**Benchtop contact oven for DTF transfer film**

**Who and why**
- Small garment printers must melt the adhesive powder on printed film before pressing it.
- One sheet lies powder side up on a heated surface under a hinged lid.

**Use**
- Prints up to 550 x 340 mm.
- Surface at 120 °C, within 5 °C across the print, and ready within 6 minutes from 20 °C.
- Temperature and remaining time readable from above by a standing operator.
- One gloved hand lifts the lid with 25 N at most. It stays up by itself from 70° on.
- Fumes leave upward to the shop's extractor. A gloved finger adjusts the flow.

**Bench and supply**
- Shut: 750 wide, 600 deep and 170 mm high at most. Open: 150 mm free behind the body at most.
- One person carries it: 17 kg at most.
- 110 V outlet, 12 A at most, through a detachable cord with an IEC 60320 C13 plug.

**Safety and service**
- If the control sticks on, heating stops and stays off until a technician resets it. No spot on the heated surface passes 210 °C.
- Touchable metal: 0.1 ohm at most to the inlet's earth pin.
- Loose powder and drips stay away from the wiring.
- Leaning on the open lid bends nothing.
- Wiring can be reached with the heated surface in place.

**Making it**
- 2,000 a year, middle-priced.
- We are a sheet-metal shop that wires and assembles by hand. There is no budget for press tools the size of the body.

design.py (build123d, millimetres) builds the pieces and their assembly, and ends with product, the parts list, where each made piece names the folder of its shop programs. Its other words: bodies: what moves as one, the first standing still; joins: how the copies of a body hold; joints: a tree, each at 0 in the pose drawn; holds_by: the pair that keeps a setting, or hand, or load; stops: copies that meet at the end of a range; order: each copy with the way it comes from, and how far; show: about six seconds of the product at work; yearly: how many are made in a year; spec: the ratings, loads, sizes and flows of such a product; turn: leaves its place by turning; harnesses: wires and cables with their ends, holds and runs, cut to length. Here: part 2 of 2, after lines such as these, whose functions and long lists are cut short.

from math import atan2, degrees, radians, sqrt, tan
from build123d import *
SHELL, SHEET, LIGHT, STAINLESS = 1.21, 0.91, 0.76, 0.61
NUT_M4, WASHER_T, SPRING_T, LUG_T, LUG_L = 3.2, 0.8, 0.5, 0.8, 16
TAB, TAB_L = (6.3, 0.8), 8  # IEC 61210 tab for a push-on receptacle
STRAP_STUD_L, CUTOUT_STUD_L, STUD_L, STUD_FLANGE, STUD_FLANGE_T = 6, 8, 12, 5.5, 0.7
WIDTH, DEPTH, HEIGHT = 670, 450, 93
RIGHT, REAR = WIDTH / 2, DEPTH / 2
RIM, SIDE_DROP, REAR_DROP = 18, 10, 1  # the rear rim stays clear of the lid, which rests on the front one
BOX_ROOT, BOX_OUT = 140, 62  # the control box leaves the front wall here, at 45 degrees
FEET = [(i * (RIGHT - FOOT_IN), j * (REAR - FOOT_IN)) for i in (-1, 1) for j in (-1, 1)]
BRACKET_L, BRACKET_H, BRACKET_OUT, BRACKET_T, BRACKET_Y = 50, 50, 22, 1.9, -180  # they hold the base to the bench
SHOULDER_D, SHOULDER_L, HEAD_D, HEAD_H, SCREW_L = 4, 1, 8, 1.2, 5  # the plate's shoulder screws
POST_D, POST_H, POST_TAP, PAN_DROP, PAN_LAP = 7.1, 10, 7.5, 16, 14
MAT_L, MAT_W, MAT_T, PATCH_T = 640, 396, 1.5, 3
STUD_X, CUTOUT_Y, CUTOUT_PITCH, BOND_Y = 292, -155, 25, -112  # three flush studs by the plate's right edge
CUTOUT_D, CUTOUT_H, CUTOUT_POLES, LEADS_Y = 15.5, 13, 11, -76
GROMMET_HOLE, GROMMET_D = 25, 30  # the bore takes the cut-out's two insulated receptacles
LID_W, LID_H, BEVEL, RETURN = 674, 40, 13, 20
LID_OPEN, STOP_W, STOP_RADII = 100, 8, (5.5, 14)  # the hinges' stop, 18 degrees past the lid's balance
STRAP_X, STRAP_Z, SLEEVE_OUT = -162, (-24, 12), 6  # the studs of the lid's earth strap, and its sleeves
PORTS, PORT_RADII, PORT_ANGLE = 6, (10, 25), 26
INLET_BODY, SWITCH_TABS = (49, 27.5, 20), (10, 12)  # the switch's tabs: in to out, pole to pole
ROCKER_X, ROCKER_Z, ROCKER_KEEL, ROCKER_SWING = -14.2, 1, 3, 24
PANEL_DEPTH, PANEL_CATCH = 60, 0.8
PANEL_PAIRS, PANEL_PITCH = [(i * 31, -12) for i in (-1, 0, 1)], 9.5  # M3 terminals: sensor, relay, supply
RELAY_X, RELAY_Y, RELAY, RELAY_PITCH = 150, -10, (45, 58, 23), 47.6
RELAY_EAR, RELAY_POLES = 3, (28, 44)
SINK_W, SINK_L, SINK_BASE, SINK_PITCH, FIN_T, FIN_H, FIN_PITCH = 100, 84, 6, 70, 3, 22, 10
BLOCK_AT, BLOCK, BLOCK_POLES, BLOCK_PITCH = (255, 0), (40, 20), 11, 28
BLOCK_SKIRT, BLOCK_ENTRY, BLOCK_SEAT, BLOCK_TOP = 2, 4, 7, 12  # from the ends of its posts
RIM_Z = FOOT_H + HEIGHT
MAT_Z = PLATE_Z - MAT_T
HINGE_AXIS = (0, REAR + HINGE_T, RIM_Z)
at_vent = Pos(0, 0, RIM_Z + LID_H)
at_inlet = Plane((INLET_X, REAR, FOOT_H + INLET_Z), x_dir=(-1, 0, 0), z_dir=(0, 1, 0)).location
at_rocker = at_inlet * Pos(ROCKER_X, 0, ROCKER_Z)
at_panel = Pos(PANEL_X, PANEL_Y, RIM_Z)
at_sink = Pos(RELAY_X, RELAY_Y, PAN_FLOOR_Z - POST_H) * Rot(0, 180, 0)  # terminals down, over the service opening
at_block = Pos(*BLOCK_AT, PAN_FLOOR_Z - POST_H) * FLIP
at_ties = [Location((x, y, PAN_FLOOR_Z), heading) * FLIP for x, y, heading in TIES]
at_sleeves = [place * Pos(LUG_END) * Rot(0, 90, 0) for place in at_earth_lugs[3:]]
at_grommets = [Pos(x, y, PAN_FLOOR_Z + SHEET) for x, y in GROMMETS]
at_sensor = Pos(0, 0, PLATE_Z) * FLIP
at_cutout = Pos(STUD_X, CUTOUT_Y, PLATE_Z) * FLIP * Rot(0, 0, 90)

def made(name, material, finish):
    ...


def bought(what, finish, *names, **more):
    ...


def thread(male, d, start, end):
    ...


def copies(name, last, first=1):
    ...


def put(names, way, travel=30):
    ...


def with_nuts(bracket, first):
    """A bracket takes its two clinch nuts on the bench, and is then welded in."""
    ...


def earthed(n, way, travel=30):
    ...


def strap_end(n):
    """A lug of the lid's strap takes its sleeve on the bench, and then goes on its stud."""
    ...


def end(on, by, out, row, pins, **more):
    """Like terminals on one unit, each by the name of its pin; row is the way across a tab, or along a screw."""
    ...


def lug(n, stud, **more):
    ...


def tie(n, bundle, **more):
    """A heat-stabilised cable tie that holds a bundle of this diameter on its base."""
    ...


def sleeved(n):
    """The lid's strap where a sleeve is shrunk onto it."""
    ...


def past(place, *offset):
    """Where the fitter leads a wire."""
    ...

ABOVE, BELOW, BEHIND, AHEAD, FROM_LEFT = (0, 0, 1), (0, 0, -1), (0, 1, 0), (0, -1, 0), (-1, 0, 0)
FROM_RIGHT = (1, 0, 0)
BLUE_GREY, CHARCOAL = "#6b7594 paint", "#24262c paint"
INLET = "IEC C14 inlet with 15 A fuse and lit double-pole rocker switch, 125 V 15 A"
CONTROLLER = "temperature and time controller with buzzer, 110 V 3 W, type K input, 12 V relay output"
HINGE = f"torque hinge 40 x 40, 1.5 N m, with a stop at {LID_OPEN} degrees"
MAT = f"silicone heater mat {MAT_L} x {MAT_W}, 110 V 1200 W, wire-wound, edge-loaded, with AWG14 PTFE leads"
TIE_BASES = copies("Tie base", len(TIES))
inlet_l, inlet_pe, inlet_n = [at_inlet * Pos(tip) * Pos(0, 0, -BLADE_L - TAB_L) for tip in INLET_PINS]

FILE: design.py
switch_l_in, switch_n_in, switch_l, switch_n = [
    at_inlet * Pos(ROCKER_X + i * SWITCH_TABS[0] / 2, j * SWITCH_TABS[1] / 2, -INLET_BODY[2] - TAB_L)
    for i in (1, -1) for j in (-1, 1)]
relay_line, relay_load, relay_plus, relay_minus = [
    at_sink * Pos(i * RELAY_POLES[0] / 2, j * RELAY_POLES[1] / 2, SINK_BASE + RELAY[2]) for j in (1, -1) for i in (1, -1)]
block_l_in, block_n_in, block_l, block_n = [
    at_block * Pos(i * BLOCK_POLES / 2, j * BLOCK[1] / 2, BLOCK_ENTRY) for j in (-1, 1) for i in (-1, 1)]
sensor_minus, sensor_plus, drive_plus, drive_minus, supply_l, supply_n = [
    at_panel * Pos(x + i * PANEL_PITCH / 2, y, -PANEL_DEPTH) for x, y in PANEL_PAIRS for i in (-1, 1)]
cutout_out, cutout_in = [at_cutout * Pos(0, j * CUTOUT_POLES / 2, CUTOUT_H + TAB_L) for j in (-1, 1)]
sensor_tail = at_sensor * Pos(LUG_L, 0, 1.7)
mat_l, mat_n = [Pos(STUD_X - 4, LEADS_Y + j * 3, MAT_Z - PATCH_T) for j in (-1, 1)]

HEATER_AMPS, PANEL_AMPS, DRIVE_AMPS = 10.9, 0.03, 0.02
SERVICE_LOOP = 145  # from the last ties: the controller is wired lying on its side above its cut-out
BROWN, BLUE, EARTH = [f"AWG14 silicone {colour}" for colour in ("brown", "blue", "green-yellow")]
SPADE, PLATE_DOWN = "spade 6.3", "Plate screw-1"  # once the plate is screwed down, the base is wired standing on its left side
harnesses = [
    {"name": "Inlet links", "after": "Inlet screw-1",  # all receptacles are fully insulated
     "ends": {"fuse": end("Inlet pin-1", SPADE, AHEAD, FROM_LEFT, {"L": inlet_l}),
              "neutral": end("Inlet pin-3", SPADE, AHEAD, FROM_LEFT, {"N": inlet_n}),
              "pole1": end("Mains inlet-1", SPADE, AHEAD, FROM_LEFT, {"1a": switch_l_in}),
              "pole2": end("Mains inlet-1", SPADE, AHEAD, FROM_LEFT, {"2a": switch_n_in})},
     "runs": [["fuse", 45, "pole1"], ["neutral", 45, "pole2"]],
     "wires": [["L fused", "fuse.L", "pole1.1a", BROWN, HEATER_AMPS], ["N inlet", "neutral.N", "pole2.2a", BLUE, HEATER_AMPS]]},
    {"name": "Mains loom", "after": PLATE_DOWN,  # each of the switch's AWG12-10 receptacles takes two wires in one crimp
     "ends": {"switch": end("Mains inlet-1", SPADE, AHEAD, FROM_LEFT, {"1": switch_l, "2": switch_n}),
              "line": end("Relay-1", "ring M4", BEHIND, BELOW, {"1": relay_line}),
              "load": end("Relay-1", "ring M4", BEHIND, BELOW, {"2": relay_load}),
              "block1": end("Terminal block-1", "ferrule", BEHIND, FROM_LEFT, {"1": block_l_in}),
              "block2": end("Terminal block-1", "ferrule", BEHIND, FROM_LEFT, {"2": block_n_in}),
              "panel": end("Controller-1", "fork M3", BEHIND, BELOW, {"5": supply_l, "6": supply_n})},
     "holds": tie(1, 7.4) | tie(2, 5.2) | tie(3, 5.2) | tie(4, 3.7),
     "runs": [{"via": ["switch", 105, past(switch_n, -10, -45), past(at_ties[0], 12, 24, -12), "tie1"], "cover": "ties"},
              ["tie1", 85, "tie4", 95, "line"], ["tie1", 110, "block2"], ["load", 125, past(relay_load, 40, 30), "block1"],
              {"via": ["tie1", 138, "tie2", 149, "tie3", SERVICE_LOOP, "panel"], "cover": "sleeve"}],
     "wires": [["L", "switch.1", "line.1", BROWN, HEATER_AMPS], ["N", "switch.2", "block2.2", BLUE, HEATER_AMPS],
               ["L relay", "load.2", "block1.1", BROWN, HEATER_AMPS],
               ["L", "switch.1", "panel.5", "AWG18 silicone brown", PANEL_AMPS],
               ["N", "switch.2", "panel.6", "AWG18 silicone blue", PANEL_AMPS]]},
    {"name": "Heater leads", "after": "Thermal cut-out-1",  # glass sleeves; nickel-plated receptacles in silicone boots
     "ends": {"mat1": end("Heater mat-1", "lead", BELOW, AHEAD, {"1": mat_l}),
              "mat2": end("Heater mat-1", "lead", BELOW, AHEAD, {"2": mat_n}),
              "cutout1": end("Thermal cut-out-1", SPADE, BELOW, AHEAD, {"1": cutout_in}, after=PLATE_DOWN),
              "cutout2": end("Thermal cut-out-1", SPADE, BELOW, AHEAD, {"2": cutout_out}, after=PLATE_DOWN),
              "block1": end("Terminal block-1", "ferrule", AHEAD, FROM_LEFT, {"1": block_l}, after=PLATE_DOWN),
              "block2": end("Terminal block-1", "ferrule", AHEAD, FROM_LEFT, {"2": block_n}, after=PLATE_DOWN)},
     "holds": tie(5, 3.7, after=PLATE_DOWN),
     "runs": [["block1", 75, "tie5", 100, "cutout1"],
              {"via": ["mat1", 135, past(at_grommets[1], -4, -3, -25), "cutout2"], "cover": "white sleeve"},
              {"via": ["mat2", 100, past(at_grommets[1], -4, 4), "block2"], "cover": "white sleeve"}],
     "wires": [["L relay", "block1.1", "cutout1.1", BROWN, HEATER_AMPS],
               ["L heater", "cutout2.2", "mat1.1", "AWG14 PTFE brown", HEATER_AMPS],
               ["N", "mat2.2", "block2.2", "AWG14 PTFE blue", HEATER_AMPS]]},
    {"name": "Inlet earth", "after": "Earth lug-1",  # first on the stud, under a nut of its own, and slacker than the loom
     "ends": {"inlet": end("Inlet pin-2", SPADE, AHEAD, FROM_LEFT, {"E": inlet_pe}), "stud": lug(1, "Earth stud-1")},
     "runs": [["inlet", 130, past(inlet_pe, 0, -55, -18), "stud"]],
     "wires": [["PE", "inlet.E", "stud.1", EARTH]]},
    {"name": "Plate earth", "after": "Earth lug-3",
     "ends": {"plate": lug(3, "Bond stud-1"), "stud": lug(2, "Earth stud-1", after="Earth lug-2")},
     "holds": tie(6, 3.7, after="Earth nut-2"),
     "runs": [["plate", 110, past(at_grommets[1], 3, -3), "tie6", 66, "stud"]],
     "wires": [["PE", "stud.1", "plate.1", EARTH]]},
    {"name": "Lid strap", "after": "@strap end 2",  # its bight stands behind the lid's gap, just clear of the left hinge
     "ends": {"base": lug(4, "Strap stud-1"), "lid": lug(5, "Strap stud-2")},
     "holds": sleeved(1) | sleeved(2),
     "runs": [["base", SLEEVE_OUT / 2, "sleeve1", 72, past(at_sleeves[0], -26, 12, 18), "sleeve2", SLEEVE_OUT / 2, "lid"]],
     "wires": [["PE", "base.1", "lid.1", "AWG16 silicone green-yellow"]]},
    {"name": "Relay drive", "after": PLATE_DOWN,
     "ends": {"plus": end("Relay-1", "fork M4", AHEAD, BELOW, {"3": relay_plus}),
              "minus": end("Relay-1", "fork M4", AHEAD, BELOW, {"4": relay_minus}),
              "panel": end("Controller-1", "fork M3", BEHIND, BELOW, {"3": drive_plus, "4": drive_minus})},
     "holds": tie(7, 3.3) | tie(8, 3.3),
     "runs": [["plus", 65, "tie7"], ["minus", 65, "tie7"],
              {"via": ["tie7", 95, "tie8", SERVICE_LOOP, "panel"], "cover": "twisted"}],
     "wires": [["SSR+", "panel.3", "plus.3", "AWG22 silicone 600 V red", DRIVE_AMPS],
               ["SSR-", "panel.4", "minus.4", "AWG22 silicone 600 V black", DRIVE_AMPS]]},
    {"name": "Sensor lead", "after": "Thermocouple-1",  # in one length to the controller; the junction is insulated
     "ends": {"tip": {"on": "Thermocouple-1", "by": "lead", "at": sensor_tail.position, "out": Plane(sensor_tail).x_dir},
              "panel": end("Controller-1", "fork M3", BEHIND, BELOW, {"1": sensor_minus, "2": sensor_plus})},
     "holds": tie(9, 2.4, after=PLATE_DOWN) | tie(10, 2.4, after=PLATE_DOWN),
     "runs": [{"via": ["tip", 115, past(at_grommets[0], -2, 0), past(at_grommets[0], 10, -8, -18), "tie9"], "dressed": True},
              ["tie9", 138, past(at_ties[8], 40, -55, -10), "tie10", SERVICE_LOOP, "panel"]],
     "cables": [{"kind": "2x0.22 screened type K thermocouple cable, glass braid", "d": 2.4, "from": "tip", "to": "panel",
                 "cores": [["TC-", "1", "1", "red", 0], ["TC+", "2", "2", "yellow", 0]]}]},
]

product = {
    "name": "DTF film curing oven",
    "yearly": 2000,
    "pieces": {
        **made("Base shell", "steel DC01", BLUE_GREY),
        **made("Control box", "steel DC01", BLUE_GREY),
        **made("Pan", "steel DC01", BLUE_GREY),
        **made("Hinge channel", "steel DC01", BLUE_GREY),
        **made("Bottom cover", "galvanised steel DX51D", "zinc steel"),
        **made("Bench bracket", "galvanised steel DX51D", "zinc steel"),  # its screws bear on bare zinc and earth it
        **made("Foot", "rubber EPDM", "black rubber"),
        **made("Hot plate", "aluminium 5052-H32", "#77777a paint"),  # the coat is PTFE
        **made("Blanket", "felt", "white felt"),  # soft glass-wool felt for 250 C, its edges bound with foil tape
        **made("Heat sink", "aluminium 6063-T6", "aluminium"),
        **made("Lid", "steel DC01", CHARCOAL),
        **made("Hinge angle", "mild steel S235", CHARCOAL),
        **made("Handle plate", "galvanised steel DX51D", "zinc steel"),
        **made("Handle", "stainless steel 304", "polished stainless steel"),
        **made("Vent dish", "stainless steel 304", "polished stainless steel"),
        **made("Vent shutter", "stainless steel 304", "polished stainless steel"),
        **bought(INLET, "black plastic", "Mains inlet", "Fuse drawer", material="PA6 V0"),
        **bought(INLET, "nickel", "Inlet pin", material="brass C260"),
        **bought(INLET, "#d0200c plastic", "Switch rocker", material="PC V0"),
        **bought(CONTROLLER, "#c4c2be plastic", "Controller", material="ABS V0", grams=160),
        **bought(CONTROLLER, "#6f86b0 plastic", "Keypad", material="PC"),
        **bought(CONTROLLER, "#3c4660 plastic", "LED display", material="PC"),
        **bought(HINGE, "black paint", "Hinge base leaf", "Hinge lid leaf", material="zinc"),
        **bought(HINGE, "zinc steel", "Hinge pin", material="steel C45"),
        **bought("solid-state relay 25 A 240 V, 3 to 32 V input", "black plastic", "Relay", grams=110),
        **bought(MAT, "#b5482a silicone", "Heater mat", material="silicone", grams=570),
        **bought("manual-reset bimetal thermal cut-out 170 C, 250 V 16 A", "white ceramic", "Thermal cut-out", grams=8),
        **bought("type K thermocouple with 6 mm ring lug", "stainless steel", "Thermocouple"),
        **bought("crimp ring terminal M4", "nickel", "Earth lug", material="copper"),
        **bought(f"silicone snap-in grommet for a {GROMMET_HOLE} hole", "black rubber", "Grommet", material="silicone"),
        **bought(f"silicone snap-in blind plug for a {GROMMET_HOLE} hole", "black rubber", "Pan plug", material="silicone"),
        **bought("heat-shrink sleeve 6 to 2, 12 long", "black plastic", "Strap sleeve", material="HDPE"),
        **bought("two-way porcelain terminal block for 4 mm2, 250 V 25 A", "white ceramic", "Terminal block", grams=25),
        **bought("capacitor-discharge weld base for a 4.8 cable tie", BLUE_GREY, "Tie base", material="mild steel S235"),
        **bought("capacitor-discharge weld standoff 7.1 x 10, tapped M3", BLUE_GREY, "Post",
                 material="mild steel S235", threads=thread(False, 3, POST_H, POST_H - POST_TAP)),
        **bought("ISO 13918 weld stud M4x12, aluminium", "aluminium", "Plate stud",
                 material="aluminium 5052-H32", threads=thread(True, 4, STUD_FLANGE_T, STUD_L)),
        **bought(f"STUD M4x{STUD_L}", "zinc steel", "Bond stud"),
        **bought(f"STUD M3x{CUTOUT_STUD_L}", "zinc steel", "Cut-out stud"),
        **bought("ISO 13918 weld stud M4x12, steel", "copper", "Earth stud",
                 material="mild steel S235", threads=thread(True, 4, STUD_FLANGE_T, STUD_L)),
        **bought("ISO 13918 weld stud M4x6, steel", "copper", "Strap stud",
                 material="mild steel S235", threads=thread(True, 4, STUD_FLANGE_T, STRAP_STUD_L)),
        **bought("ultra-low-head shoulder screw M3, shoulder 4 x 1, head 8", "stainless steel", "Plate screw",
                 material="stainless steel 304", threads=thread(True, 3, 0, -SCREW_L)),
        **bought("DIN 965 countersunk cross-recess screw M3x8", "zinc steel", "Inlet screw",
                 material="bolt steel 23MnB4", threads=thread(True, 3, -1.3, -7.65)),
        **bought("ISO7045 M4x6", "zinc steel", "Cover screw"),  # they bear on bare zinc and earth the cover
        **bought("ISO7045 M4x8", "zinc steel", "Relay screw", "Handle screw", "Hinge screw", "Bracket screw"),
        **bought("ISO7045 M4x10", "zinc steel", "Foot screw"),
        **bought("ISO7045 M3x10", "stainless steel", "Vent screw"),
        **bought("ISO7045 M3x12", "zinc steel", "Sink screw", "Block screw"),
        **bought("ISO4032 M4", "zinc steel", "Sensor nut", "Bond nut", "Earth nut"),
        **bought("ISO4032 M3", "stainless steel", "Vent nut", "Cut-out nut"),
        **bought("CLINCH M4", "zinc steel", "Floor nut", "Hinge nut", "Bracket nut"),
        **bought("CLINCH M3", "zinc steel", "Inlet nut"),
        **bought("ISO7089 M4", "zinc steel", "Washer"),
        **bought("DIN137 M4", "stainless steel", "Sensor washer", "Earth washer", "Handle washer"),
        **bought("DIN137 M3", "stainless steel", "Cut-out washer"),
        **bought("curved spring washer 6.4 x 10 x 0.2, 1.4 high when free, 11 N at 0.9", "stainless steel", "Wave washer",
                 material="stainless spring steel 301", flexible=True),
        **bought("semi-tubular shoulder rivet 4, shoulder 6 x 1.5", "nickel", "Vent rivet", material="brass C260"),
    },
    "bodies": {
        "frame": ["Base shell-1"],
        "lid": ["Lid-1", "Handle-1", "Handle plate-1", *copies("Handle washer", 2), *copies("Handle screw", 2),
                "Vent dish-1", "Wave washer-1", "Vent rivet-1", *copies("Vent screw", 3), *copies("Vent nut", 3),
                *copies("Hinge angle", 2), *copies("Hinge lid leaf", 2), *copies("Hinge nut", 8, 5), *copies("Hinge screw", 8, 5),
                "Strap stud-2", "Earth lug-5", "Strap sleeve-2", "Earth washer-5", "Earth nut-5"],
        "shutter": ["Vent shutter-1"],
        "rocker": ["Switch rocker-1"],
    },
    "joins": [  # base shell, control box, pan and lid also have their own corners welded, drawn as open seams
        ["Control box-1", "Base shell-1", "weld"],  # TIG, ground flush
        ["Pan-1", "Base shell-1", "weld"],  # spot welds in the side laps, TIG stitches under the rims, then seam sealer
        *[[name, "Base shell-1", "weld"] for name in copies("Hinge channel", 2)],  # spot welds
        *[[name, "Lid-1", "weld"] for name in copies("Hinge angle", 2)],  # the same
        *[[name, "Pan-1", "weld"] for name in [*copies("Post", 12), *TIE_BASES, "Earth stud-1"]],  # capacitor-discharge stud welds
        ["Plate stud-1", "Hot plate-1", "weld"],  # the same
        ["Strap stud-1", "Base shell-1", "weld"],  # the same
        ["Strap stud-2", "Lid-1", "weld"],  # the same
        ["Heater mat-1", "Hot plate-1", "glue"],  # neutral-curing (alkoxy) RTV silicone for 250 C, rolled down over the whole face
        ["Vent rivet-1", "Vent dish-1", "stake"],
        *[[name, "Hot plate-1", "press"] for name in ["Bond stud-1", *copies("Cut-out stud", 2)]],  # clinched
        *[[name, "Base shell-1", "press"] for name in copies("Floor nut", 12) + copies("Inlet nut", 2) + copies("Bracket nut", 4)],  # clinched
        *[[f"Hinge nut-{2 * n + k}", bracket, "press"]  # clinched
          for n, bracket in enumerate(copies("Hinge channel", 2) + copies("Hinge angle", 2)) for k in (1, 2)],
        *[[name, "Pan-1", "snap"] for name in copies("Grommet", 3) + copies("Pan plug", 2)],
        ["Controller-1", "Control box-1", "snap"],
        *[[f"Strap sleeve-{n}", f"Earth lug-{n + 3}", "press"] for n in (1, 2)],  # shrunk on
    ],
    "joints": [
        # the hinges' 3 N m hold the lid from 57 degrees to its stop; level, its weight gives 7.1 N m and shuts it
        {"name": "lid", "type": "hinge", "on": "frame", "moves": "lid", "at": HINGE_AXIS, "axis": [-1, 0, 0],
         "range": [0, LID_OPEN], "holds_by": ["Hinge lid leaf-1", "Hinge base leaf-1"]},
        {"name": "vent", "type": "hinge", "on": "lid", "moves": "shutter", "at": at_vent.position, "axis": [0, 0, 1],
         "holds_by": ["Wave washer-1", "Vent shutter-1"]},
        {"name": "switch", "type": "hinge", "on": "frame", "moves": "rocker", "at": at_rocker.position, "axis": [1, 0, 0],
         "range": [0, ROCKER_SWING], "holds_by": ["Switch rocker-1", "Mains inlet-1"]},
    ],
    "stops": [
        {"joint": "lid", "at": 0, "between": ["Lid-1", "Base shell-1"]},
        {"joint": "lid", "at": LID_OPEN, "between": ["Hinge lid leaf-1", "Hinge base leaf-1"]},
        *[{"joint": "switch", "at": at, "between": ["Switch rocker-1", "Mains inlet-1"]} for at in (0, ROCKER_SWING)],
    ],
    "harnesses": harnesses,
    "order": [
        {"put": ["Base shell-1"]},
        # the shell's nuts are clinched into its flat blank before it is folded
        *[{"put": [name], "path": [[0, 0, 20], [0, -y / 2, 0], [0, 0, HEIGHT]]}
          for name, (_, y) in zip(copies("Floor nut", 4), FEET)],
        put(copies("Floor nut", 12, 5), ABOVE, HEIGHT),
        put(copies("Inlet nut", 2), AHEAD),
        put(copies("Bracket nut", 2), FROM_LEFT),
        put(copies("Bracket nut", 4, 3), FROM_RIGHT),
        *with_nuts("Hinge channel-1", 1),
        *with_nuts("Hinge channel-2", 3),
        put("Strap stud-1", BEHIND),
        put("Control box-1", ABOVE, 100),
        {"group": "pan", "steps": [
            {"put": ["Pan-1"]}, put(copies("Post", 8), ABOVE), put([*copies("Post", 12, 9), *TIE_BASES, "Earth stud-1"], BELOW)]},
        # the pan is swung in and clamped up against the rims, which set its height; the shell's corners are then welded
        {"put": ["@pan"], "turn": {"at": [0, REAR - RIM + SHEET, RIM_Z - REAR_DROP - SHELL], "axis": [1, 0, 0], "angle": 6},
         "path": [[0, -6, 0], [0, 0, 38], [0, 12, 0], [0, 0, 100]]},
        # the welded base is now powder-coated, with threads and earth studs masked
        put(copies("Grommet", 3), ABOVE),
        put(copies("Pan plug", 2), BELOW, 80),
        put(["Mains inlet-1", *copies("Inlet pin", 3), "Fuse drawer-1", "Switch rocker-1"], BEHIND, 40),
        put(copies("Inlet screw", 2), BEHIND),
        {"group": "relay", "steps": [{"put": ["Heat sink-1"]}, put("Relay-1", BELOW), put(copies("Relay screw", 2), BELOW)]},
        put("@relay", BELOW, 70),
        put(copies("Sink screw", 2), BELOW),
        put("Terminal block-1", BELOW, 70),
        put(copies("Block screw", 2), BELOW),
        put("Blanket-1", ABOVE, 50),
        put("Blanket-2", ABOVE, 50),
        {"group": "heater", "steps": [
            {"put": ["Hot plate-1"]},
            put("Plate stud-1", BELOW),  # the plate's top is then coated
            put(["Bond stud-1", *copies("Cut-out stud", 2)], ABOVE),
            put("Heater mat-1", BELOW),
            put(["Thermal cut-out-1", "Thermocouple-1", "Bond nut-1"], BELOW),
            put(["Sensor washer-1", *copies("Cut-out washer", 2)], BELOW),
            put(["Sensor nut-1", *copies("Cut-out nut", 2)], BELOW),
            *earthed(3, BELOW)]},
        put("@heater", ABOVE, 50),  # its leads go through the grommets first
        put(copies("Plate screw", 8), ABOVE),  # tight on their shoulders
        put(["Controller-1", "Keypad-1", *copies("LED display", 2)], ABOVE, 80),  # with its six forks screwed on
        *earthed(1, BELOW, 80),
        *earthed(2, BELOW, 80),
        put(["Bottom cover-1", *copies("Foot", 4)], BELOW),
        put(copies("Washer", 4), BELOW),
        put(copies("Cover screw", 8) + copies("Foot screw", 4), BELOW),
        {"group": "lid", "steps": [
            {"put": ["Lid-1"]},
            *with_nuts("Hinge angle-1", 5),
            *with_nuts("Hinge angle-2", 7),
            put("Strap stud-2", BEHIND),
            # the welded lid is now powder-coated likewise, masked too where the handle plate and the vent's nuts bear
            put("Handle-1", AHEAD),
            put("Handle plate-1", BEHIND),
            put(copies("Handle washer", 2), BEHIND),
            put(copies("Handle screw", 2), BEHIND),
            {"group": "vent", "steps": [
                {"put": ["Vent dish-1"]}, *[put(name, ABOVE) for name in ("Vent shutter-1", "Wave washer-1", "Vent rivet-1")]]},
            put("@vent", ABOVE),
            put(copies("Vent screw", 3), ABOVE),
            put(copies("Vent nut", 3), BELOW)]},
        put("@lid", ABOVE, 50),
        *[put([f"Hinge base leaf-{n}", f"Hinge lid leaf-{n}", f"Hinge pin-{n}"], BEHIND) for n in (1, 2)],
        put(copies("Hinge screw", 8), BEHIND),  # with thread locker
        *strap_end(1),
        *strap_end(2),
        put("Bench bracket-1", FROM_RIGHT),
        put(copies("Bracket screw", 2), FROM_RIGHT),
        put("Bench bracket-2", FROM_LEFT),
        put(copies("Bracket screw", 4, 3), FROM_LEFT),
    ],
    "show": [
        {"move": {"switch": ROCKER_SWING}, "seconds": 0.5},
        {"light": True, "seconds": 0.7},
        {"move": {"lid": LID_OPEN}, "seconds": 2},
        {"move": {"lid": 0}, "seconds": 2},
        {"move": {"vent": 180 / PORTS}, "seconds": 0.8},
    ],
    "spec": {
        "volts": 110, "watts": 1200, "hot": {"Heater mat-1": 180, "Hot plate-1": 130},
        "size": [2 * (RIGHT + BRACKET_OUT), DEPTH + BOX_OUT + STOP_RADII[1], RIM_Z + LID_H + 3], "grams": 14900,
        "mates": [["Mains inlet-1", "IEC 60320 C14"]],
        "work": [{"drive": "lid", "by": "hand", "out": "lid", "travel": LID_OPEN}],
    },
}
